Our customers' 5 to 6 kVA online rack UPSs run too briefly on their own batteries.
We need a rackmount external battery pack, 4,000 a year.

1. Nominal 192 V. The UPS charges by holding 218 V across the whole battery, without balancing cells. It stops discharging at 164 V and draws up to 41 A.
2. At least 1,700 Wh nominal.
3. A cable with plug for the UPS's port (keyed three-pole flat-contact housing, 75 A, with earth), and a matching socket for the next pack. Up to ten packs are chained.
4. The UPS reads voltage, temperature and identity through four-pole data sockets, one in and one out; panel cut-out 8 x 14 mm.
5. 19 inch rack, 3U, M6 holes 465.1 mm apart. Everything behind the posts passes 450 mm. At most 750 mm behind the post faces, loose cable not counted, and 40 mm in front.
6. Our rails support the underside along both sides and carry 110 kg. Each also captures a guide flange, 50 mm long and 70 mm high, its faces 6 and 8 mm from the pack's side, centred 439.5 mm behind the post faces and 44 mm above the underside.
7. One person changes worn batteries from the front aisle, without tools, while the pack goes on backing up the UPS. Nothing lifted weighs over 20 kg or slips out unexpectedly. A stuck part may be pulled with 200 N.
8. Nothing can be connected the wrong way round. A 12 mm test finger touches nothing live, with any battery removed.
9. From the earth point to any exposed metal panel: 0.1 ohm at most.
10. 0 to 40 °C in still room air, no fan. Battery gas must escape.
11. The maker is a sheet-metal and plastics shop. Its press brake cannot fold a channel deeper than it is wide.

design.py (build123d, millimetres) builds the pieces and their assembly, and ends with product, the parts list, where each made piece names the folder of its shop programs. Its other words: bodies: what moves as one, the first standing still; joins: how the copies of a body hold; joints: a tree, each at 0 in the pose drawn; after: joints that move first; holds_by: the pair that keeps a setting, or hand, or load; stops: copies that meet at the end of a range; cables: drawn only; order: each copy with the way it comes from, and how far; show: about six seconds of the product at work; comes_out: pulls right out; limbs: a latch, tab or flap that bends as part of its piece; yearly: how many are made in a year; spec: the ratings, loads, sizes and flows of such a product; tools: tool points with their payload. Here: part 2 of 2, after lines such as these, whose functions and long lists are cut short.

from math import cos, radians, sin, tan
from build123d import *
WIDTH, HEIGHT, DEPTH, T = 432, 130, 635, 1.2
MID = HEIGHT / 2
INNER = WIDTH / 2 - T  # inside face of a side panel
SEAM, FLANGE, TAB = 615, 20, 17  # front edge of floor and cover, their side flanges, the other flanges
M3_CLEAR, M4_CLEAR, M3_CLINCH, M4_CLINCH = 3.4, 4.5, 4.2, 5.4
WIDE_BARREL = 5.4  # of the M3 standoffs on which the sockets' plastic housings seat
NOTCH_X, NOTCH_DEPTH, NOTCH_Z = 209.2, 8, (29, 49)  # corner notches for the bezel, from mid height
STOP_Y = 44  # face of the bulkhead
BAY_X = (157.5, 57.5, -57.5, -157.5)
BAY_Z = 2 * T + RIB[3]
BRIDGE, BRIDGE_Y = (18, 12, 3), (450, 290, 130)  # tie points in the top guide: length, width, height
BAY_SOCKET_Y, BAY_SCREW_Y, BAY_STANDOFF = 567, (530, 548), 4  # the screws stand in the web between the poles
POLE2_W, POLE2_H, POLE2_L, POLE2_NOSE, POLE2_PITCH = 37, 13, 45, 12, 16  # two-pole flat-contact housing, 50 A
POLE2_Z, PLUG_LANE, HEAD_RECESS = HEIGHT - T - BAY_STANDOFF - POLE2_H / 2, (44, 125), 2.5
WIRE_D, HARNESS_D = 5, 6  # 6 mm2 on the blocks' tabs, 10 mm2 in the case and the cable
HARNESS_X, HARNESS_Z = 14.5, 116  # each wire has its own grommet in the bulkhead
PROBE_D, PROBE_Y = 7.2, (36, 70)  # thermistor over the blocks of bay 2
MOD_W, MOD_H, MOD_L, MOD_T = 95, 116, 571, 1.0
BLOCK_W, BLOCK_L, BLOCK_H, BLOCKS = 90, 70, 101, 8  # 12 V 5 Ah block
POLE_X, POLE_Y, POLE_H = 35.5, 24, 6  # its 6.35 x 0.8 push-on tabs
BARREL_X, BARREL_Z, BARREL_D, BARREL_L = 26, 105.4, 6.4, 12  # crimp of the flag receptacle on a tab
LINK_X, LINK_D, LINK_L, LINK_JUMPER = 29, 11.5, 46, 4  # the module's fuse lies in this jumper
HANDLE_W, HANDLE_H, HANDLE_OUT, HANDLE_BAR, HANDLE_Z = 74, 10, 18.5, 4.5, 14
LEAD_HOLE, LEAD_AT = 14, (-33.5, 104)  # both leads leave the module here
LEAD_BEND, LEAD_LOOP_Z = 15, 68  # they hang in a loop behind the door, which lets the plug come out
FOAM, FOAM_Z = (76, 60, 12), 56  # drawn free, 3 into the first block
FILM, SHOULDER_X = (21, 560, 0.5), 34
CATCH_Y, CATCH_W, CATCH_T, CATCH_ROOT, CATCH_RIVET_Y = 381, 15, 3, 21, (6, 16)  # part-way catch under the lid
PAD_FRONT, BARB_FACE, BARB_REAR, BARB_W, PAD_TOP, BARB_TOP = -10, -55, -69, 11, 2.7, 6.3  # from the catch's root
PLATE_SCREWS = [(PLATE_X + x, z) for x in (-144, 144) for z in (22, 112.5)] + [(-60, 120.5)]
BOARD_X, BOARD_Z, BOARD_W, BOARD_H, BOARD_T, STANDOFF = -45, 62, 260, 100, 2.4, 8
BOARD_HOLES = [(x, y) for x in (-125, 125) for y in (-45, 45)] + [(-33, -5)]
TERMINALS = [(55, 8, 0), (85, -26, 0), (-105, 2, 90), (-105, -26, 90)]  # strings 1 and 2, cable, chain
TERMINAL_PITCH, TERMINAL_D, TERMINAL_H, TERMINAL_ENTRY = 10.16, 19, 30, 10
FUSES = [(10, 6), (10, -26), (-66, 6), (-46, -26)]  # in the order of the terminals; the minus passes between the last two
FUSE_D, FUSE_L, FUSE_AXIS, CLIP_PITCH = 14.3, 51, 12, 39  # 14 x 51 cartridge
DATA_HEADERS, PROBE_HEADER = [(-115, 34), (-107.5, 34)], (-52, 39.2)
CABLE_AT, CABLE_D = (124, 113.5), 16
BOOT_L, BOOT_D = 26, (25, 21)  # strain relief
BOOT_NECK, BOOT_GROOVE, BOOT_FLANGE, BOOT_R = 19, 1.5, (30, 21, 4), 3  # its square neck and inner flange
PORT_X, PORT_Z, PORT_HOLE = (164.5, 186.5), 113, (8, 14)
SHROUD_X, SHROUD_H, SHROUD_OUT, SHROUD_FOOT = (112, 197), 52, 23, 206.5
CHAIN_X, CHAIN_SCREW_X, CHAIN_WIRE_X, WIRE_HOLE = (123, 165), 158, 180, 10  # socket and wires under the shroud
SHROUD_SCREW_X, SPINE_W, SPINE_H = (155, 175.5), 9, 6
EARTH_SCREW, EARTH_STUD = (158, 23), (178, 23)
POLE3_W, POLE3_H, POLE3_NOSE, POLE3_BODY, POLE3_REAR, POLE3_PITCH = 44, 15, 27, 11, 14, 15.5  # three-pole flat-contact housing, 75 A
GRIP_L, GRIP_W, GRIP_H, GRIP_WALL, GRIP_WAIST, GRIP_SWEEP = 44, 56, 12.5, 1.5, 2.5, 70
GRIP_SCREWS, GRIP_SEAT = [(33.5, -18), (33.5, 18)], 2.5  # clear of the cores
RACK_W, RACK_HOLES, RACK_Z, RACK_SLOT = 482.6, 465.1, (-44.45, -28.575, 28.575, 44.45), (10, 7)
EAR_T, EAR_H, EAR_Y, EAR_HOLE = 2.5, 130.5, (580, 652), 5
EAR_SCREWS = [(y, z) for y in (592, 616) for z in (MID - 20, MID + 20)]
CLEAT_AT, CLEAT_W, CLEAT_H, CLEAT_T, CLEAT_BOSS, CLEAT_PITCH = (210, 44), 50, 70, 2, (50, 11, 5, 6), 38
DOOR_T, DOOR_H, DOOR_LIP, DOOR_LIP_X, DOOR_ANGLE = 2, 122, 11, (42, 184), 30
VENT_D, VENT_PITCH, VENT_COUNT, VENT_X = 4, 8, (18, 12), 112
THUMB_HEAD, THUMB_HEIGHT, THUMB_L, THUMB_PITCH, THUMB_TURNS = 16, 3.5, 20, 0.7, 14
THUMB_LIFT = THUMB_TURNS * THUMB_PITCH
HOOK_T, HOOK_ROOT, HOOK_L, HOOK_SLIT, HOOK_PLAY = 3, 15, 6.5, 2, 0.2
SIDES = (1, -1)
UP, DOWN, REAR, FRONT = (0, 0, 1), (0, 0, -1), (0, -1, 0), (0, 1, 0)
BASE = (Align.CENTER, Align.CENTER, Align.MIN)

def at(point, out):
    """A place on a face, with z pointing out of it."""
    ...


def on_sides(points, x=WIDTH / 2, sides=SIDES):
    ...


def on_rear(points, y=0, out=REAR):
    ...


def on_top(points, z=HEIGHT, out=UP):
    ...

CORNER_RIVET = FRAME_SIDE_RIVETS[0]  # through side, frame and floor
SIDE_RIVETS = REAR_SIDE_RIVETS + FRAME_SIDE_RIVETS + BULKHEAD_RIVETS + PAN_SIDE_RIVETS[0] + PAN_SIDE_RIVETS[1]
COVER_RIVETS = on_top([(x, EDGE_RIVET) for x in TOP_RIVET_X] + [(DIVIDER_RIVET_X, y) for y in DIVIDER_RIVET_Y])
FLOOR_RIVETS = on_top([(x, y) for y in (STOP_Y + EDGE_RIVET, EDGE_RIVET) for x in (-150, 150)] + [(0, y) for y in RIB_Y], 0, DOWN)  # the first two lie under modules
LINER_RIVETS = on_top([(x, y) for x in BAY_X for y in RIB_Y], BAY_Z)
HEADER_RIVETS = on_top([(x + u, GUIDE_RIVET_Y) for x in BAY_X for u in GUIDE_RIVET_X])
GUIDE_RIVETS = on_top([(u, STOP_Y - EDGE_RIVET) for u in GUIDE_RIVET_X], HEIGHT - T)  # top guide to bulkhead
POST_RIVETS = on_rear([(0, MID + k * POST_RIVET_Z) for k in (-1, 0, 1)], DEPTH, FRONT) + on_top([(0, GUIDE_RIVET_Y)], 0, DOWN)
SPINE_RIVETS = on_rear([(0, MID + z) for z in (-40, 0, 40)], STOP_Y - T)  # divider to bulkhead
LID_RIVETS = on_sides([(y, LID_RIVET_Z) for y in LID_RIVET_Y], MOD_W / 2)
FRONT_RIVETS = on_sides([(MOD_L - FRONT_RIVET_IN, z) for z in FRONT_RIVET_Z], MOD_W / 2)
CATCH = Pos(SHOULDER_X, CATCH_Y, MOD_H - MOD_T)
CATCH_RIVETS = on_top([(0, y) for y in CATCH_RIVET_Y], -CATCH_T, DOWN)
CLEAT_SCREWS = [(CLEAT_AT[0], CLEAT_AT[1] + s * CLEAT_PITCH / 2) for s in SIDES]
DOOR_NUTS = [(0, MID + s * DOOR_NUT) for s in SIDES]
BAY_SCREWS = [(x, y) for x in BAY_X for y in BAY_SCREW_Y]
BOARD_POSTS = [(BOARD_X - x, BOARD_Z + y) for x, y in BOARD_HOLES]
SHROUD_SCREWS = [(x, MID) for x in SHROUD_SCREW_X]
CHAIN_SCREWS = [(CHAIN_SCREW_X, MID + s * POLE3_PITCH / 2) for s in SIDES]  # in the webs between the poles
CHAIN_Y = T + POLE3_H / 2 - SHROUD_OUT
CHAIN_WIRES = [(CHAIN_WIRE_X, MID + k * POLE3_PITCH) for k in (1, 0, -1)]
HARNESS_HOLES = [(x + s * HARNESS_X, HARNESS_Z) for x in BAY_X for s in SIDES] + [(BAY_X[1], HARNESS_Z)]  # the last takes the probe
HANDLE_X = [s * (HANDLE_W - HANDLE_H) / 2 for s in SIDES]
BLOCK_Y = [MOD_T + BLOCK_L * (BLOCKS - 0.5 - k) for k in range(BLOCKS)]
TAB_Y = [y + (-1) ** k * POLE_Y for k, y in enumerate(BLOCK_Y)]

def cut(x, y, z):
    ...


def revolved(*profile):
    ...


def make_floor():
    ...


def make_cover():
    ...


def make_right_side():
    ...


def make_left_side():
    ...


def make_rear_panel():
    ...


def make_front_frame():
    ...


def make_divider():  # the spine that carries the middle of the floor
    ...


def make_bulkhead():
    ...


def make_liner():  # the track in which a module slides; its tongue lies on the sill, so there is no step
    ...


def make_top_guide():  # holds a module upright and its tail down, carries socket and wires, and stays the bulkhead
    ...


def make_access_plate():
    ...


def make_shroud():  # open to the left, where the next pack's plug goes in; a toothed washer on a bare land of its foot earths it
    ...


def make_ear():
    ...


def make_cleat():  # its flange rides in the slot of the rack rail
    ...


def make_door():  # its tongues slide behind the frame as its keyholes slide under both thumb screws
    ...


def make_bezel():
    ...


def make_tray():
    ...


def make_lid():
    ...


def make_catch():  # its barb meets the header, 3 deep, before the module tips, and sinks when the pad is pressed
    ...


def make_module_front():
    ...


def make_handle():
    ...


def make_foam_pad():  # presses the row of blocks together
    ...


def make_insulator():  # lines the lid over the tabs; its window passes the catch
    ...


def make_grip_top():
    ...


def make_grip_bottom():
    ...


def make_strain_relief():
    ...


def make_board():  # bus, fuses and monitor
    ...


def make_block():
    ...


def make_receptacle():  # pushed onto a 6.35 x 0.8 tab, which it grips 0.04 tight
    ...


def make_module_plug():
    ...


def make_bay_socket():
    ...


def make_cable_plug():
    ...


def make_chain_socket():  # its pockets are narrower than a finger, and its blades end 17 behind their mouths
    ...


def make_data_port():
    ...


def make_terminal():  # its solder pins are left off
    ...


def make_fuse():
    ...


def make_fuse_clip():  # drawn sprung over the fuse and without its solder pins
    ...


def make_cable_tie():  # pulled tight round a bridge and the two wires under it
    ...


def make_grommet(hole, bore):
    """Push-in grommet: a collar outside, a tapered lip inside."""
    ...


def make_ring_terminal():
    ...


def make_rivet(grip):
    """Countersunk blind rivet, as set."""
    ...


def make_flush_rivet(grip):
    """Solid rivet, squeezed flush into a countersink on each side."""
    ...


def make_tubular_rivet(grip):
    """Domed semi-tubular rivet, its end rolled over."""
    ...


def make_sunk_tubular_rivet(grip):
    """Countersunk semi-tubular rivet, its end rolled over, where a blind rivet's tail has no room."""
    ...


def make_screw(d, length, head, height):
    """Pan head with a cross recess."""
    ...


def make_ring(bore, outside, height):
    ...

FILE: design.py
def make_wide_standoff(length):
    r, lead = WIDE_BARREL / 2, 0.2
    return revolved((1.5, 0), (r, 0), (r, length - lead), (r - lead, length), (1.5, length))


def make_clinch_nut(d, shank, body, height):
    return revolved((d / 2, -0.9), (shank / 2, -0.9), (shank / 2, 0), (body / 2, 0), (body / 2, height), (d / 2, height))

def make_nut(d, flats, height):
    with BuildPart() as nut:
        with BuildSketch():
            RegularPolygon(flats / 2, 6, major_radius=False)
            Circle(d / 2, mode=Mode.SUBTRACT)
        extrude(amount=height)
    return nut.part


def make_thumb_screw():  # its captive toothed washer bites on a bare land of each door and earths it
    top = WASHER + THUMB_HEIGHT
    with BuildPart() as screw:
        add(revolved((0, -THUMB_L), (2, -THUMB_L), (2, 0), (THUMB_HEAD / 2, 0), (THUMB_HEAD / 2, top), (0, top)))
        with Locations((0, 0, WASHER)), PolarLocations(THUMB_HEAD / 2 + 0.3, 20):
            Cylinder(0.7, THUMB_HEIGHT, align=BASE, mode=Mode.SUBTRACT)
        cut((-0.5, 0.5), (-THUMB_HEAD, THUMB_HEAD), (top - 1.2, top))
    return screw.part


# Places
MODULES = [Pos(x, STOP_Y, BAY_Z) for x in BAY_X]
MODULE_PLUGS = [Pos(x, BAY_SOCKET_Y, POLE2_Z) for x in BAY_X]
BLOCK_PLACES = [Pos(0, y, MOD_T) * Rot(0, 0, 180 * k) for k, y in enumerate(BLOCK_Y)]
RECEPTACLES = [Pos(0, y) * Rot(0, 0, a) for a in (0, 180) for y in TAB_Y]
LINK = at((LINK_X, sum(TAB_Y[LINK_JUMPER:LINK_JUMPER + 2]) / 2, MOD_T + BLOCK_H + LINK_D / 2), FRONT)
TIE_Z = HEIGHT - T - BRIDGE[2]
HALF_TURNS = [Pos(0, 0, MID) * Rot(0, a, 0) for a in (0, 180)]
BOARD = Plane((BOARD_X, STANDOFF - T, BOARD_Z), (-1, 0, 0), FRONT).location
BOARD_TOP = BOARD * Pos(0, 0, BOARD_T)
TERMINAL_PLACES = [BOARD_TOP * Pos(x, y) * Rot(0, 0, a) for x, y, a in TERMINALS]
BEZEL = Plane((0, DEPTH, MID), (-1, 0, 0), FRONT).location
PLUG = Pos(-167, -123.5, 29.5) * Rot(0, 0, -24) * Rot(60, 0, 0)
WASHER, PALM, NUT_H = 0.6, 1.7, 4.7  # each earth lug lies under a nut of its own, the cable's first
LUGS = [at((EARTH_STUD[0], T + WASHER + k * (PALM + NUT_H), EARTH_STUD[1]), FRONT) * Rot(0, 0, a) for k, a in enumerate((240, 315))]

if __name__ == "__main__":
    liner, ear, cleat, door, boot = make_liner(), make_ear(), make_cleat(), make_door(), make_strain_relief()
    tray, lid, front, handle, foam, film = make_tray(), make_lid(), make_module_front(), make_handle(), make_foam_pad(), make_insulator()
    battery, module_plug, bay_socket, port = make_block(), make_module_plug(), make_bay_socket(), make_data_port()
    terminal, fuse, clip, lug = make_terminal(), make_fuse(), make_fuse_clip(), make_ring_terminal()
    guide, receptacle, link, tie = make_top_guide(), make_receptacle(), Cylinder(LINK_D / 2, LINK_L), make_cable_tie()
    rivet, module_rivet, catch_rivet = make_rivet(2 * T), make_rivet(2 * MOD_T), make_tubular_rivet(MOD_T + CATCH_T)
    corner_rivet, front_rivet, low_rivet, washer = make_rivet(3 * T), make_flush_rivet(2 * MOD_T), make_sunk_tubular_rivet(2 * T), make_ring(4.3, 10, WASHER)
    m4x6, m4x8, m3x6, m3x14, m3x20 = make_screw(4, 6, 8, 3.1), make_screw(4, 8, 8, 3.1), *(make_screw(3, n, 5.6, 2.4) for n in (6, 14, 20))
    handle_screw, grip_screw = make_screw(3.5, 13, 6.6, 2.9), make_screw(2.9, 13, 5.5, 2.4)
    nut, standoff = make_clinch_nut(4, M4_CLINCH, 7.9, 2), make_ring(3, M3_CLINCH, STANDOFF)
    short_standoff, chain_standoff = make_wide_standoff(BAY_STANDOFF), make_wide_standoff(STANDOFF)
    grommet, lead_grommet = make_grommet(WIRE_HOLE, 7), make_grommet(LEAD_HOLE, 10)
    keeper, earth_nut, thumb_screw, catch = make_nut(4, 7, 5), make_nut(5, 8, NUT_H), make_thumb_screw(), make_catch()
    assembly = Compound(children=[
        Location() * make_floor(),  # Floor-1
        Location() * make_cover(),  # Cover-1
        Location() * make_right_side(),  # Right side-1
        Location() * make_left_side(),  # Left side-1
        Location() * make_rear_panel(),  # Rear panel-1
        Location() * make_front_frame(),  # Front frame-1
        Location() * make_divider(),  # Divider-1
        Location() * make_bulkhead(),  # Bulkhead-1
        Location() * make_access_plate(),  # Access plate-1
        Location() * make_shroud(),  # Shroud-1
        *[Pos(x, 0, BAY_Z) * liner for x in BAY_X],  # Bay liner
        *[Pos(x, 0) * guide for x in BAY_X],  # Top guide
        *[Pos(0, 0, EAR_H / 2 - MID) * p * ear for p in HALF_TURNS],  # Rack ear
        *[p * Pos(0, 0, CLEAT_T + CLEAT_BOSS[3]) * Rot(180, 0, 90) * cleat for p in on_sides([CLEAT_AT])],  # Cleat
        *[Pos(0, DEPTH, 0) * p * door for p in HALF_TURNS],  # Door
        *[p * keeper for p in on_rear(DOOR_NUTS, DEPTH - T - 2 - THUMB_LIFT)],  # Keeper nut
        *[p * thumb_screw for p in on_rear(DOOR_NUTS, DEPTH + DOOR_T, FRONT)],  # Thumb screw
        BEZEL * make_bezel(),  # Bezel-1
        *[m * tray for m in MODULES],  # Tray
        *[m * lid for m in MODULES],  # Lid
        *[m * CATCH * catch for m in MODULES],  # Catch
        *[m * CATCH * p * catch_rivet for m in MODULES for p in CATCH_RIVETS],  # Catch rivet
        *[m * front for m in MODULES],  # Module front
        *[m * at((0, MOD_L, HANDLE_Z), FRONT) * handle for m in MODULES],  # Handle
        *[m * at((x, MOD_L - MOD_T, HANDLE_Z), REAR) * handle_screw for m in MODULES for x in HANDLE_X],  # Handle screw
        *[m * at((0, MOD_L - MOD_T, FOAM_Z), REAR) * foam for m in MODULES],  # Foam pad
        *[m * at((s * SHOULDER_X, MOD_L / 2, MOD_H - MOD_T), DOWN) * film for m in MODULES for s in SIDES],  # Insulator
        *[m * on_rear([LEAD_AT], MOD_L, FRONT)[0] * lead_grommet for m in MODULES],  # Lead grommet
        *[m * p * battery for m in MODULES for p in BLOCK_PLACES],  # Battery
        *[m * p * receptacle for m in MODULES for p in RECEPTACLES],  # Receptacle
        *[m * LINK * link for m in MODULES],  # Module fuse
        *[m * p * module_rivet for m in MODULES for p in LID_RIVETS],  # Module rivet
        *[m * p * front_rivet for m in MODULES for p in FRONT_RIVETS],  # Front rivet

        *[p * module_plug for p in MODULE_PLUGS],  # Module plug
        *[p * bay_socket for p in MODULE_PLUGS],  # Bay socket
        *[p * short_standoff for p in on_top(BAY_SCREWS, HEIGHT - T, DOWN)],  # Socket standoff
        *[p * m3x14 for p in on_top(BAY_SCREWS, POLE2_Z - POLE2_H / 2 + HEAD_RECESS, DOWN)],  # Socket screw
        *[Pos(x, y, TIE_Z) * tie for x in BAY_X for y in BRIDGE_Y],  # Cable tie
        *[p * grommet for p in on_rear(CHAIN_WIRES) + on_rear(HARNESS_HOLES, STOP_Y - T)],  # Grommet
        on_rear(HARNESS_HOLES, PROBE_Y[0], FRONT)[-1] * Cylinder(PROBE_D / 2, PROBE_Y[1] - PROBE_Y[0], align=BASE),  # Temperature probe-1
        BOARD * make_board(),  # Board-1
        *[p * terminal for p in TERMINAL_PLACES],  # Terminal block
        *[BOARD_TOP * Pos(x + s * CLIP_PITCH / 2, y) * clip for x, y in FUSES for s in SIDES],  # Fuse clip
        *[BOARD_TOP * at((x, y, FUSE_AXIS), (1, 0, 0)) * fuse for x, y in FUSES],  # Fuse
        *[p * standoff for p in on_rear(BOARD_POSTS, -T, FRONT)],  # Standoff
        *[p * chain_standoff for p in on_rear(CHAIN_SCREWS, T)],  # Chain standoff
        *[p * m3x6 for p in [BOARD_TOP * Pos(x, y) for x, y in BOARD_HOLES] + on_rear([(SHROUD_FOOT, MID)], -T - WASHER)],  # Small screw
        on_rear([(SHROUD_FOOT, MID)], -T)[0] * make_ring(3.2, 6, WASHER),  # Shroud washer-1
        Location() * make_chain_socket(),  # Chain socket-1
        *[p * m3x20 for p in on_rear(CHAIN_SCREWS, T + HEAD_RECESS - SHROUD_OUT)],  # Chain screw
        *[p * m3x6 for p in on_rear(SHROUD_SCREWS, -SHROUD_OUT)],  # Shroud screw
        on_rear([(SHROUD_FOOT, MID)], T, FRONT)[0] * make_clinch_nut(3, M3_CLINCH, 6.3, 1.5),  # Shroud nut-1
        *[p * port for p in on_rear([(x, PORT_Z) for x in PORT_X])],  # Data port
        *[p * nut for p in on_rear(PLATE_SCREWS + [EARTH_SCREW], T, FRONT)],  # Rear nut
        *[p * m4x6 for p in on_rear(PLATE_SCREWS[:1], -T - WASHER) + on_rear(PLATE_SCREWS[1:], -T)],  # Plate screw
        *[p * washer for p in on_rear([EARTH_SCREW]) + on_rear(PLATE_SCREWS[:1], -T)],  # Earth washer
        on_rear([EARTH_SCREW], -WASHER)[0] * m4x6,  # Earth screw-1
        on_rear([EARTH_STUD], 0, FRONT)[0] * Cylinder(2.5, 16, align=BASE),  # Earth stud-1
        on_rear([EARTH_STUD], T, FRONT)[0] * make_ring(5.3, 10, WASHER),  # Stud washer-1
        *[p * lug for p in LUGS],  # Earth lug
        *[p * Pos(0, 0, PALM) * earth_nut for p in LUGS],  # Earth nut
        on_rear([CABLE_AT])[0] * boot,  # Strain relief-1
        PLUG * at((GRIP_L, 0, 0), (1, 0, 0)) * boot,  # Strain relief-2
        PLUG * make_cable_plug(),  # Cable plug-1
        PLUG * make_grip_top(),  # Grip top-1
        PLUG * Rot(180, 0, 0) * make_grip_bottom(),  # Grip bottom-1
        *[PLUG * p * grip_screw for p in on_top(GRIP_SCREWS, -GRIP_SEAT, DOWN)],  # Grip screw
        *[p * Rot(180, 0, 0) * nut for p in on_sides(CLEAT_SCREWS, INNER)],  # Cleat nut
        *[p * m4x6 for p in on_sides(CLEAT_SCREWS, WIDTH / 2 + CLEAT_T)],  # Cleat screw
        *[p * Rot(180, 0, 0) * nut for p in on_sides(EAR_SCREWS, INNER - T)],  # Ear nut
        *[p * m4x8 for p in on_sides(EAR_SCREWS, WIDTH / 2 + EAR_T)],  # Ear screw
        *[p * nut for p in on_rear(DOOR_NUTS, DEPTH - T)],  # Door nut
        *[p * rivet for p in on_sides([spot for spot in SIDE_RIVETS if spot != CORNER_RIVET])],  # Side rivet
        *[p * corner_rivet for p in on_sides([CORNER_RIVET])],  # Corner rivet
        *[p * rivet for p in COVER_RIVETS + HEADER_RIVETS],  # Top rivet
        *[Pos(x, 0) * p * rivet for x in BAY_X for p in GUIDE_RIVETS],  # Guide rivet
        *[p * low_rivet for p in LINER_RIVETS],  # Liner rivet
        *[p * low_rivet for p in FLOOR_RIVETS[:2]],  # Bulkhead rivet
        *[p * rivet for p in FLOOR_RIVETS[2:] + POST_RIVETS[3:]],  # Floor rivet
        *[p * rivet for p in SPINE_RIVETS + POST_RIVETS[:3]],  # Divider rivet
    ])


def copies(name, first, last):
    return [f"{name}-{k}" for k in range(first, last + 1)]


def share(name, n, each):
    """The copies of a piece that belong to module n."""
    return copies(name, (n - 1) * each + 1, n * each)


def put(names, way=None, travel=30):
    return {"put": [names] if isinstance(names, str) else names, **({"from": list(way), "travel": travel} if way else {})}


def group(name, *steps):
    return {"group": name, "steps": list(steps)}


def from_both_sides(names, travel=30, way=1):
    half = len(names) // 2
    return [put(names[:half], (way, 0, 0), travel), put(names[half:], (-way, 0, 0), travel)]


def joined(name, first, last, host, kind="press"):
    return [[copy, host, kind] for copy in copies(name, first, last)]


def spot(place, *point):
    return tuple((place * Pos(*point)).position)


def heading(place, *way):
    return tuple((place * Pos(*way)).position - place.position)


def wire(d, colour, *stations, body="case"):
    """Stations are (point, direction), or (body, point, direction)."""
    return {"d": d, "finish": f"{colour} rubber", "through": [[*([body] if len(s) == 2 else []), *s] for s in stations]}


def module_wires(n):
    """Seven jumpers, one through the fuse, put the blocks in series; both ends of the row go to the plug, which has a pull loop."""
    module, plug, body, tag = MODULES[n - 1], MODULE_PLUGS[n - 1], f"module {n}", f"plug {n}"
    crimp = lambda side, y, drop=0: (spot(module, side * BARREL_X, y, BARREL_Z - drop), REAR)
    wires = []
    for k, (a, b) in enumerate(zip(TAB_Y, TAB_Y[1:])):
        first, last = crimp((-1) ** k, a - BARREL_L / 2), crimp((-1) ** k, b + BARREL_L / 2)
        if k == LINK_JUMPER:
            runs = [[first, (spot(module * LINK, 0, 0, LINK_L / 2), REAR)], [(spot(module * LINK, 0, 0, -LINK_L / 2), REAR), last]]
        else:
            runs = [[first, last] if k % 2 else [first, crimp(1, a - 18, 0.9), crimp(1, b + 18, 0.9), last]]
        wires += [wire(WIRE_D, "black", *run, body=body) for run in runs]
    for s, colour in zip((-1, 1), ("light grey", "grey")):
        run = [(spot(module, -POLE_X, y, MOD_H - 4.3), REAR) for y in (TAB_Y[0] + 5, TAB_Y[-1] + 40)] if s > 0 else []  # back over the receptacles
        pole, hole, y = -s * POLE2_PITCH / 2, LEAD_AT[0] - s * WIRE_D / 2, MOD_L + LEAD_BEND
        wires.append(wire(WIRE_D, colour, (tag, spot(plug, pole, POLE2_L - 6, 0), FRONT), (tag, spot(plug, pole, POLE2_L, 0), FRONT), (tag, spot(module, pole, y, LEAD_AT[1] - 10), DOWN),
                          (spot(module, (pole + hole) / 2, y - 4 - 4 * s, LEAD_LOOP_Z), (-1, 0, 0)), (spot(module, hole, y, LEAD_AT[1] - LEAD_BEND), UP),
                          (spot(module, hole, MOD_L, LEAD_AT[1]), REAR), *run, crimp(-1, TAB_Y[0 if s < 0 else -1] + BARREL_L / 2), body=body))
    loop = [(spot(plug, 16, POLE2_L, 0), FRONT), (spot(plug, 26, POLE2_L + 10, -14), DOWN), (spot(plug, 13, POLE2_L + 8, -30), (-1, 0, 0)), (spot(plug, 0, POLE2_L + 10, -14), UP), (spot(plug, 0, POLE2_L, 0), REAR)]
    return wires + [wire(2, "light grey", *loop, body=tag)]


def entry(terminal, pole, off=0):
    """The mouth of a terminal (pole -1 is plus), or a point before it, and the way in."""
    place = TERMINAL_PLACES[terminal]
    return spot(place, pole * TERMINAL_PITCH / 2, TERMINAL_D / 2 - 6 + off, TERMINAL_ENTRY), heading(place, 0, -1, 0)


def bay_run(x, pole, way=REAR):
    """From a bay's socket through the ties under its top guide, and through the bulkhead."""
    tied = [(x + pole * HARNESS_D / 2, y, TIE_Z - T - HARNESS_D / 2) for y in BRIDGE_Y]
    points = [(x + pole * POLE2_PITCH / 2, BAY_SOCKET_Y - POLE2_L, POLE2_Z), *tied, (x + pole * HARNESS_X, STOP_Y, HARNESS_Z)]
    return [(point, way) for point in (points if way == REAR else points[::-1])]


def string_wires(n, low, high, loops):
    """Two neighbouring bays in series; their ends reach the board by loops that let the access plate tilt out."""
    wires = [wire(HARNESS_D, "black", *bay_run(low, 1), ((low / 2 + high / 2, 22, HARNESS_Z + 2), (1, 0, 0)), *bay_run(high, -1, FRONT))]
    for pole, x, loop, colour in zip((-1, 1), (low, high), loops, ("red", "black")):
        end = entry(n, pole, 16)
        out, on = (1 if b > a else -1 for a, b in ((x, loop), (loop, end[0][0])))
        wires.append(wire(HARNESS_D, colour, *bay_run(x, pole), ((x + pole * HARNESS_X + 12 * out, 32, 107), (out, 0, -0.5)), ((loop - 15 * on, 35, 70), DOWN), ((loop, 35, 22), (on, 0, 0)),
                          ((loop + 15 * on, 35, 70), UP), ((end[0][0] - 14 * on, 26 + 3 * n, 104 + 4 * pole), (on, 0, 0)), end, entry(n, pole)))
    return wires


def rear_wires():
    """The cable, its cores, the chain socket's wires, and the data and probe leads, with slack that lets the access plate tilt out."""
    x, z = CABLE_AT
    along, jacket = heading(PLUG, -1, 0, 0), GRIP_L - BOOT_GROOVE - BOOT_FLANGE[2]
    wires = [wire(CABLE_D, "black", ((x, BOOT_GROOVE + 4, z), REAR), ((x, -BOOT_L, z), REAR), ((117, -100, 100), (-0.3, -0.9, -0.3)), ((65, -166, 72), (-0.85, -0.35, -0.4)), ((-31, -177, 42), (-0.97, 0.1, -0.22)),
                  (spot(PLUG, GRIP_L + BOOT_L, 0, 0), along), (spot(PLUG, jacket, 0, 0), along))]
    for k, d, colour in ((-1, HARNESS_D, "red"), (0, WIRE_D, "green"), (1, HARNESS_D, "black")):
        wires.append(wire(d, colour, (spot(PLUG, jacket, 3 * k, 3.3 - 5 * abs(k)), along), (spot(PLUG, POLE3_REAR, k * POLE3_PITCH, 0), along)))
    barrels = [(spot(p, 18, 0, 2.75), heading(p, -1, 0, 0)) for p in LUGS]
    chain = [[((CHAIN_X[1], CHAIN_Y + 1.5 * (h == MID), h), (1, 0, 0)), ((w, 0, h), FRONT), ((w, 6, h), FRONT)] for w, h in CHAIN_WIRES]
    slack = [[((194, 34, 55), DOWN), ((165, 30, 12), (-1, 0, 0)), ((115, 19, 14), (-1, 0, 0.1))], [((176, 30, 68), UP), ((159, 25, 85), (-1, 0, 0)), ((138, 19, 60), (-0.4, 0, -1))]]
    for k, (pole, colour) in enumerate(((-1, "red"), (1, "black"))):
        wires.append(wire(HARNESS_D, colour, ((x + 3 * pole, BOOT_GROOVE + 4, z - 2), FRONT), ((x + 8 - 4 * pole, 30, z - 35), DOWN), ((x - 8, 32, 30 + 4 * pole), (-1, 0, 0)), ((x - 24 + 4 * pole, 28, 48), UP), entry(2, pole, 16), entry(2, pole)))
        wires.append(wire(HARNESS_D, colour, *chain[2 * k], *slack[k], entry(3, pole, 16), entry(3, pole)))
        header, y = BOARD_TOP * Pos(*DATA_HEADERS[k]), 11 - 5 * k
        wires.append(wire(3.5, "grey", ((PORT_X[k], 12, PORT_Z), FRONT), ((154 + 10 * k, 22, 95), (0, -0.4, -1)), ((120, y, 26), (-1, 0, 0)), ((96 + 5 * k, y, 70), UP),
                          (spot(header, -12, 5 * k, 18), (-1, 0, 0)), (spot(header, 0, 0, 6), REAR), (spot(header, 0, 0, 0), REAR)))
    wires.append(wire(2.5, "white", ((BAY_X[1], PROBE_Y[0], HARNESS_Z), REAR), ((30, 20, 116), (-1, 0, 0)), ((-55, 16, 107), DOWN), (spot(BOARD_TOP, *PROBE_HEADER, 9), REAR), (spot(BOARD_TOP, *PROBE_HEADER, 0), REAR)))
    wires.append(wire(WIRE_D, "green", ((x, BOOT_GROOVE + 4, z + 3), FRONT), ((150, 36, 80), DOWN), ((135, 14, 24), (0.2, -0.6, -0.8)), barrels[0]))
    wires.append(wire(WIRE_D, "green", *chain[1], ((202, 20, 58), DOWN), barrels[1]))
    return wires


def opened(n):
    """What is taken off before module n can be reached."""
    return {"bezel": BEZEL_OFF, **UNSCREWED, f"door {(n + 1) // 2}": DOOR_OFF}


def module_order(n):
    flags = share("Receptacle", n, 2 * BLOCKS)
    return group(f"module {n}", put(f"Tray-{n}"),
                 group(f"front {n}", put(f"Module front-{n}"), put(f"Handle-{n}", FRONT), put(share("Handle screw", n, 2), REAR), put(f"Lead grommet-{n}", FRONT), put(f"Foam pad-{n}", REAR)),
                 put(f"@front {n}", FRONT, 50), *from_both_sides(share("Front rivet", n, 4)),
                 *[{"put": [b], "path": [[0, -4, 0], [0, 0, 130]]} if k == 0 else put(b, UP, 130) for k, b in enumerate(share("Battery", n, BLOCKS))],
                 *[{"put": row, "path": [[-s * 9, 0, 0], [0, 0, 20]]} for s, row in zip(SIDES, (flags[:BLOCKS], flags[BLOCKS:]))], put(f"Module fuse-{n}", UP),
                 group(f"lid {n}", put(f"Lid-{n}"), put(f"Catch-{n}", DOWN), put(share("Catch rivet", n, 2), DOWN), put(share("Insulator", n, 2), DOWN)),
                 put(f"@lid {n}", UP), *from_both_sides(share("Module rivet", n, 6)))


def guide_order(n):
    return group(f"guide {n}", put(f"Top guide-{n}"), put(share("Socket standoff", n, 2), UP), put(f"Bay socket-{n}", DOWN), put(share("Socket screw", n, 2), DOWN),
                 {"put": share("Cable tie", n, 3), "in_place": "tied"})


BAYS = (1, 2, 3, 4)
IN_MODULE = {"Tray": 1, "Lid": 1, "Catch": 1, "Catch rivet": 2, "Module front": 1, "Handle": 1, "Handle screw": 2, "Foam pad": 1, "Insulator": 2, "Lead grommet": 1,
             "Battery": BLOCKS, "Receptacle": 2 * BLOCKS, "Module fuse": 1, "Module rivet": 6, "Front rivet": 4}
DOOR_WAYS = [(-s * cos(radians(DOOR_ANGLE)), sin(radians(DOOR_ANGLE)), 0) for s in SIDES]
BEZEL_OFF, LOOSE, DOOR_OFF, UNPLUGGED, HOOK_BENT = 700, 360 * THUMB_TURNS, 300, 48, 4  # the ends of the joints' travel
UNSCREWED = {"screw 1": LOOSE, "screw 2": LOOSE}
CAUGHT, PRESSED = DEPTH - T - STOP_Y - CATCH_Y - BARB_FACE, 4  # a module's travel to its catch, and the catch's angle
HOOKS = {f"hook {n + 1}": sk for n, sk in enumerate((s, k) for s in SIDES for k in SIDES)}
GRIP_UP = heading(PLUG, 0, 0, 1)
GRIP_DOWN = heading(PLUG, 0, 0, -1)
BLACK, ZINC = {"material": "steel DC01", "finish": "#2b2c30 paint"}, {"material": "galvanised steel DX51D", "finish": "zinc steel"}
MOULDED = {"material": "PC-ABS V0", "finish": "black plastic"}
MADE = {**dict.fromkeys(["Floor", "Cover", "Right side", "Left side", "Rear panel", "Front frame", "Shroud", "Door", "Rack ear", "Module front"], BLACK),
        **dict.fromkeys(["Divider", "Bulkhead", "Top guide", "Access plate", "Bay liner", "Tray", "Lid"], ZINC),
        **dict.fromkeys(["Bezel", "Catch", "Grip top", "Grip bottom"], MOULDED),
        "Cleat": {"material": "steel DC01", "finish": "zinc steel"}, "Handle": {"material": "PA6-GF30", "finish": "black plastic"},
        "Strain relief": {"material": "TPE", "finish": "black rubber"}, "Foam pad": {"material": "foam", "finish": "dark grey foam"},
        "Insulator": {"material": "PC V0", "finish": "black plastic"}, "Board": {"material": "FR4", "finish": "green plastic"}}
STANDARD = {**dict.fromkeys(["Rear nut", "Cleat nut", "Ear nut", "Door nut"], "CLINCH M4"), **dict.fromkeys(["Plate screw", "Earth screw", "Cleat screw"], "ISO7045 M4x6"),
            "Ear screw": "ISO7045 M4x8", "Small screw": "ISO7045 M3x6", "Shroud screw": "ISO7045 M3x6", "Socket screw": "ISO7045 M3x14", "Chain screw": "ISO7045 M3x20", "Shroud nut": "CLINCH M3",
            "Standoff": "STANDOFF M3x8", "Earth stud": "STUD M5x16", "Earth nut": "ISO4032 M5", "Keeper nut": "ISO10511 M4",
            "Handle screw": "TAPPING 3.5x13", "Grip screw": "TAPPING 2.9x13"}


def bought(name, material, finish, grams, **more):
    return {"bought": name, "material": material, "finish": finish, "grams": grams, **more}


RIVET = "steel blind rivet 3.2 x 6, countersunk, grip 1.5 to 3"

product = {
    "name": "Rack-mount UPS external battery pack, 192 V, 3U",
    "yearly": 4000,
    "pieces": {
        **{name: {"folder": name.lower().replace(" ", "_"), **how} for name, how in MADE.items()},
        **{name: {"bought": size} for name, size in STANDARD.items()},
        **dict.fromkeys(["Side rivet", "Top rivet", "Guide rivet", "Floor rivet", "Divider rivet"], bought(RIVET, "mild steel", "blackened steel", 0.6, set=True)),
        **dict.fromkeys(["Liner rivet", "Bulkhead rivet"], bought("semi-tubular steel rivet 3.2 x 4.5, countersunk, rolled over", "mild steel", "blackened steel", 0.3, set=True)),
        "Module rivet": bought(RIVET, "mild steel", "zinc steel", 0.6, set=True),
        "Catch rivet": bought("semi-tubular steel rivet 3.2 x 6, domed, rolled over", "mild steel", "zinc steel", 0.4, set=True),
        "Corner rivet": bought("steel blind rivet 3.2 x 7, countersunk, grip 2.5 to 4", "mild steel", "blackened steel", 0.7, set=True),

        "Front rivet": bought("solid steel rivet 3.2 x 4, countersunk, squeezed flush on both sides", "mild steel", "zinc steel", 0.3, set=True),
        **{name: bought(f"self-clinching standoff M3 x {length}, wide barrel {WIDE_BARREL}, through thread, steel", "zinc steel", "zinc steel", grams,
                        threads=[{"male": False, "d": 3, "pitch": 0.5, "from": [0, 0, length], "to": [0, 0, 0]}])
           for name, length, grams in (("Socket standoff", BAY_STANDOFF, 0.5), ("Chain standoff", STANDOFF, 1))},
        "Cable tie": bought("cable tie 3.6 x 140, nylon, 180 N", "PA6 V0", "white plastic", 0.7, flexible=True),
        "Receptacle": bought("insulated flag receptacle 6.35 x 0.8, for 4 to 6 mm2", "brass, tinned", "yellow plastic", 1.5),
        "Module fuse": bought("cartridge fuse 10 x 38, 50 A 440 V DC, wire-in, in a heat-shrink sleeve", "ceramic", "black rubber", 12),
        "Temperature probe": bought("NTC thermistor probe 100k, 7.2 x 34, on a lead, insulated for 600 V", "PBT-GF30 V0", "black plastic", 3),
        "Battery": bought("sealed lead-acid battery 12 V 5 Ah, 90 x 70 x 101, 6.35 mm tabs", "ABS V0", "dark grey plastic", 1900),
        "Module plug": bought("two-pole flat-contact battery plug, 50 A 600 V, polarised, finger-safe, brown key", "PC V0", "#8a5a3c plastic", 35),
        "Bay socket": bought("two-pole flat-contact battery socket, 50 A 600 V, polarised, finger-safe, brown key", "PC V0", "#8a5a3c plastic", 35),
        "Cable plug": bought("three-pole flat-contact battery plug with earth, 75 A 600 V, polarised, finger-safe", "PC V0", "#efeae0 plastic", 55),
        "Chain socket": bought("three-pole flat-contact battery socket with earth, 75 A 600 V, polarised, finger-safe, two M3 inserts", "PC V0", "#efeae0 plastic", 55,
                               threads=[{"male": False, "d": 3, "pitch": 0.5, "from": [x, T - SHROUD_OUT, z], "to": [x, T - SHROUD_OUT + SPINE_H - 0.5, z]} for x, z in SHROUD_SCREWS]),
        "Data port": bought("four-pole snap-in panel socket, 24 V 1 A", "PA6 V0", "black plastic", 2),
        "Terminal block": bought("terminal block, 2 poles, pcb 10.16 mm, 16 mm2, 600 V, 76 A", "PA6 V0", "green plastic", 18),
        "Fuse": bought("cartridge fuse 14 x 51, 50 A 440 V DC", "ceramic", "white plastic", 22),
        "Fuse clip": bought("pcb fuse clip for 14 mm fuses, 50 A", "phosphor bronze", "tin", 4, flexible=True),
        "Grommet": bought("push-in rubber grommet for a 10 mm hole, 10 x 7, sheet 1 to 1.2", "rubber", "black rubber", 0.65),
        "Lead grommet": bought("push-in rubber grommet for a 14 mm hole, 14 x 10, sheet 1 to 1.2", "rubber", "black rubber", 1),
        "Earth lug": bought("bare ring terminal 6 mm2, M5", "copper, tinned", "tin", 2.2),
        "Earth washer": bought("toothed washer M4", "spring steel", "zinc steel", 0.3),
        "Shroud washer": bought("toothed washer M3", "spring steel", "zinc steel", 0.1),
        "Stud washer": bought("toothed washer M5", "spring steel", "zinc steel", 0.3),
        "Thumb screw": bought("knurled thumb screw M4 x 20, low, head 16 x 3.5, with toothed washer, captive by its keeper nut", "mild steel", "zinc steel", 8,
                              threads=[{"male": True, "d": 4, "pitch": THUMB_PITCH, "from": [0, 0, 0], "to": [0, 0, -THUMB_L]}]),
    },
    "bodies": {
        "case": ["Floor-1"], "bezel": ["Bezel-1"],
        **{f"door {n}": [f"Door-{n}"] for n in (1, 2)},
        **{f"screw {n}": [f"Thumb screw-{n}", f"Keeper nut-{n}"] for n in (1, 2)},
        **{f"module {n}": [c for name, each in IN_MODULE.items() for c in share(name, n, each)] for n in BAYS},
        **{f"plug {n}": [f"Module plug-{n}"] for n in BAYS},
    },
    "joins": [
        *joined("Rear nut", 1, 6, "Rear panel-1"), *joined("Chain standoff", 1, 2, "Rear panel-1"), *joined("Standoff", 1, 5, "Access plate-1"),
        ["Shroud nut-1", "Rear panel-1", "press"], ["Earth stud-1", "Rear panel-1", "press"], *joined("Data port", 1, 2, "Rear panel-1", "snap"),
        *joined("Grommet", 4, 12, "Bulkhead-1", "snap"), *joined("Grommet", 1, 3, "Rear panel-1", "snap"), *[[f"Lead grommet-{n}", f"Module front-{n}", "snap"] for n in BAYS],
        *joined("Cleat nut", 1, 2, "Right side-1"), *joined("Cleat nut", 3, 4, "Left side-1"),
        *joined("Ear nut", 1, 8, "Front frame-1"), *joined("Door nut", 1, 2, "Front frame-1"), *[[c, f"Top guide-{n}", "press"] for n in BAYS for c in share("Socket standoff", n, 2)],
        *joined("Terminal block", 1, 4, "Board-1", "solder"), *joined("Fuse clip", 1, 8, "Board-1", "solder"),
        *[[c, f"Fuse-{n}", "clamp"] for n in range(1, 5) for c in share("Fuse clip", n, 2)], ["Temperature probe-1", "Grommet-12", "press"],
        *[[c, b, "press"] for n in BAYS for c, b in zip(share("Receptacle", n, 2 * BLOCKS), 2 * share("Battery", n, BLOCKS))],
        *[[c, f"Top guide-{n}", "tie"] for n in BAYS for c in share("Cable tie", n, 3)],
        *[[f"Foam pad-{n}", f"Module front-{n}", "glue"] for n in BAYS], *[[c, f"Lid-{n}", "glue"] for n in BAYS for c in share("Insulator", n, 2)],
    ],
    "limbs": [{"name": name, "of": "Bezel-1", "box": list(zip(*map(sorted, ((s * (NOTCH_X - 1), s * INNER), (k * (NOTCH_Z[1] - HOOK_T - 1), k * (NOTCH_Z[1] + 1)), (-HOOK_L - 1, HOOK_ROOT - 0.5))))),
               "at": spot(BEZEL, s * (NOTCH_X + 1.5), k * (NOTCH_Z[1] - HOOK_T / 2), HOOK_ROOT - 0.5), "axis": heading(BEZEL, -k, 0, 0), "range": [0, HOOK_BENT]} for name, (s, k) in HOOKS.items()]
             + [{"name": f"catch {n}", "of": f"Catch-{n}", "box": [[-CATCH_W, BARB_REAR - 1, -2 * CATCH_T], [CATCH_W, 0, BARB_TOP + 1]],
                 "at": spot(m * CATCH, 0, 0, -CATCH_T / 2), "axis": [1, 0, 0], "range": [0, PRESSED]} for n, m in zip(BAYS, MODULES)],
    "joints": [
        # The pull on the bezel itself bends its hooks, by their ramps
        {"name": "bezel", "type": "slide", "on": "case", "moves": "bezel", "at": [0, DEPTH, MID], "axis": FRONT, "range": [0, BEZEL_OFF], "comes_out": True,
         "after": dict.fromkeys(HOOKS, HOOK_BENT), "holds_by": ["Bezel-1", "Front frame-1"]},
        *[{"name": f"screw {n}", "type": "screw", "on": "case", "moves": f"screw {n}", "at": [0, DEPTH, z], "axis": FRONT, "pitch": THUMB_PITCH, "range": [0, LOOSE]}
          for n, (_, z) in zip((1, 2), DOOR_NUTS)],
        *[{"name": f"door {n}", "type": "slide", "on": "case", "moves": f"door {n}", "at": [s * VENT_X, DEPTH, MID], "axis": way, "range": [0, DOOR_OFF], "comes_out": True,
           "after": {"bezel": BEZEL_OFF, **UNSCREWED}, "holds_by": [f"Thumb screw-{n}", f"Door-{n}"]} for n, s, way in zip((1, 2), SIDES, DOOR_WAYS)],
        # A module runs out freely until its catch meets the frame, and only there is the catch pressed
        *[{"name": f"module {n}", "type": "slide", "on": "case", "moves": f"module {n}", "at": [x, SEAM, BAY_Z], "axis": FRONT, "range": [0, 600], "comes_out": True,
           "after": {**opened(n), f"plug {n}": UNPLUGGED, f"catch {n}": PRESSED}} for n, x in zip(BAYS, BAY_X)],
        # A plug is held by its contacts' springs, and once out of its socket it hangs on its leads
        *[{"name": f"plug {n}", "type": "slide", "on": f"module {n}", "moves": f"plug {n}", "at": [x, BAY_SOCKET_Y, POLE2_Z], "axis": FRONT, "range": [0, UNPLUGGED], "comes_out": True,
           "after": opened(n)} for n, x in zip(BAYS, BAY_X)],
    ],
    "stops": [*[{"joint": f"module {n}", "at": 0, "between": [f"Tray-{n}", "Bulkhead-1"]} for n in BAYS],
              *[{"joint": f"screw {n}", "at": LOOSE, "between": [f"Keeper nut-{n}", f"Door nut-{n}"]} for n in (1, 2)]],
    "cables": [*(w for n in BAYS for w in module_wires(n)), *string_wires(0, BAY_X[1], BAY_X[0], (-20, 25)), *string_wires(1, BAY_X[3], BAY_X[2], (-185, -65)), *rear_wires()],
    "order": [
        # The wires go in with the pieces that they end on, and are tied under the top guides before these go on
        put("Floor-1"), *[put(c, UP) for c in copies("Bay liner", 1, 4)], put(copies("Liner rivet", 1, 16), UP),
        group("bulkhead", put("Bulkhead-1"), put(copies("Grommet", 4, 12), REAR), put("Temperature probe-1", REAR, 40)),
        put("@bulkhead", UP, 40), put(copies("Bulkhead rivet", 1, 2), DOWN), put("Divider-1", UP, 140), put(copies("Divider rivet", 1, 3), REAR),
        *[step for n in BAYS for step in (guide_order(n), put(f"@guide {n}", UP))], put(copies("Guide rivet", 1, 8), UP),
        group("rear", put("Rear panel-1"), put(copies("Rear nut", 1, 6) + ["Shroud nut-1"] + copies("Chain standoff", 1, 2), FRONT), put("Earth stud-1", REAR),
              put(copies("Grommet", 1, 3) + copies("Data port", 1, 2), REAR), put("Strain relief-1", UP, 40),
              *[put(c, FRONT) for c in ("Stud washer-1", "Earth lug-1", "Earth nut-1", "Earth lug-2", "Earth nut-2")],
              *[put(c, REAR, 40) for c in ("Chain socket-1", copies("Chain screw", 1, 2), "Shroud-1", "Shroud washer-1", copies("Shroud screw", 1, 2) + ["Small screw-6"], "Earth washer-1", "Earth screw-1")]),
        put("@rear", REAR, 50),
        group("frame", put("Front frame-1"), put(copies("Door nut", 1, 2), REAR), put(copies("Thumb screw", 1, 2), FRONT), put(copies("Keeper nut", 1, 2), REAR),
              *from_both_sides(copies("Ear nut", 1, 8), way=-1)),
        put("@frame", FRONT, 130), put(copies("Floor rivet", 1, 7), DOWN), put(copies("Divider rivet", 4, 6), FRONT),
        put("Cover-1", UP), put(copies("Top rivet", 1, 13), UP),
        group("right", put("Right side-1"), put(copies("Cleat nut", 1, 2), (-1, 0, 0))), put("@right", (1, 0, 0)),
        group("left", put("Left side-1"), put(copies("Cleat nut", 3, 4), (1, 0, 0))), put("@left", (-1, 0, 0)),
        *from_both_sides(copies("Side rivet", 1, 22)), *from_both_sides(copies("Corner rivet", 1, 2)),
        group("board", put("Board-1"), put(copies("Terminal block", 1, 4) + copies("Fuse clip", 1, 8), FRONT), put(copies("Fuse", 1, 4), FRONT)),
        group("plate", put("Access plate-1"), put(copies("Standoff", 1, 5), REAR), put("@board", FRONT), put(copies("Small screw", 1, 5), FRONT, 45)),
        put("@plate", REAR, 60), put("Earth washer-2", REAR), put(copies("Plate screw", 1, 5), REAR),
        group("cable end", put("Grip bottom-1"), put(["Cable plug-1", "Strain relief-2"], GRIP_UP), put("Grip top-1", GRIP_UP), put(copies("Grip screw", 1, 2), GRIP_DOWN)),
        put("@cable end", UP),
        *[step for n in BAYS for step in (module_order(n), put(f"@module {n}", FRONT, 620))], put(copies("Module plug", 1, 4), FRONT, 90),
        {"put": ["Door-1"], "path": [[-18, 0, 0], [0, 30, 0]]}, put("Door-2", DOOR_WAYS[1], 60),
        *[step for name, count in (("Cleat", 2), ("Cleat screw", 4), ("Rack ear", 2), ("Ear screw", 8)) for step in from_both_sides(copies(name, 1, count))],
        put("Bezel-1", FRONT),
    ],
    "show": [{"move": dict.fromkeys(HOOKS, HOOK_BENT), "seconds": 0.2}, {"move": {"bezel": BEZEL_OFF}, "seconds": 1}, {"move": UNSCREWED, "seconds": 0.7},
             {"move": {"door 2": DOOR_OFF}, "seconds": 0.8}, {"move": {"plug 4": UNPLUGGED}, "seconds": 0.4}, {"move": {"module 4": CAUGHT}, "seconds": 1},
             {"move": {"catch 4": PRESSED}, "seconds": 0.3}, {"move": {"module 4": 450}, "seconds": 0.7}, {"move": {"module 4": 0}, "seconds": 1.2}],
    "spec": {"size": [RACK_W, None, EAR_H], "grams": 91000, "volts": 192, "watts": 6000,
             "mates": [["Rack ear-1", "rack 19 3U"]],
             "swap": {"pull": FRONT, "grip": "Handle-4", "release": "plug 4", "tools": False, "undo": copies("Thumb screw", 1, 2)},  # one module of four, once bezel and door are off
             "live": dict.fromkeys(copies("Fuse clip", 1, 8), 220), "amps": dict.fromkeys(copies("Fuse clip", 1, 8), 41)},
}
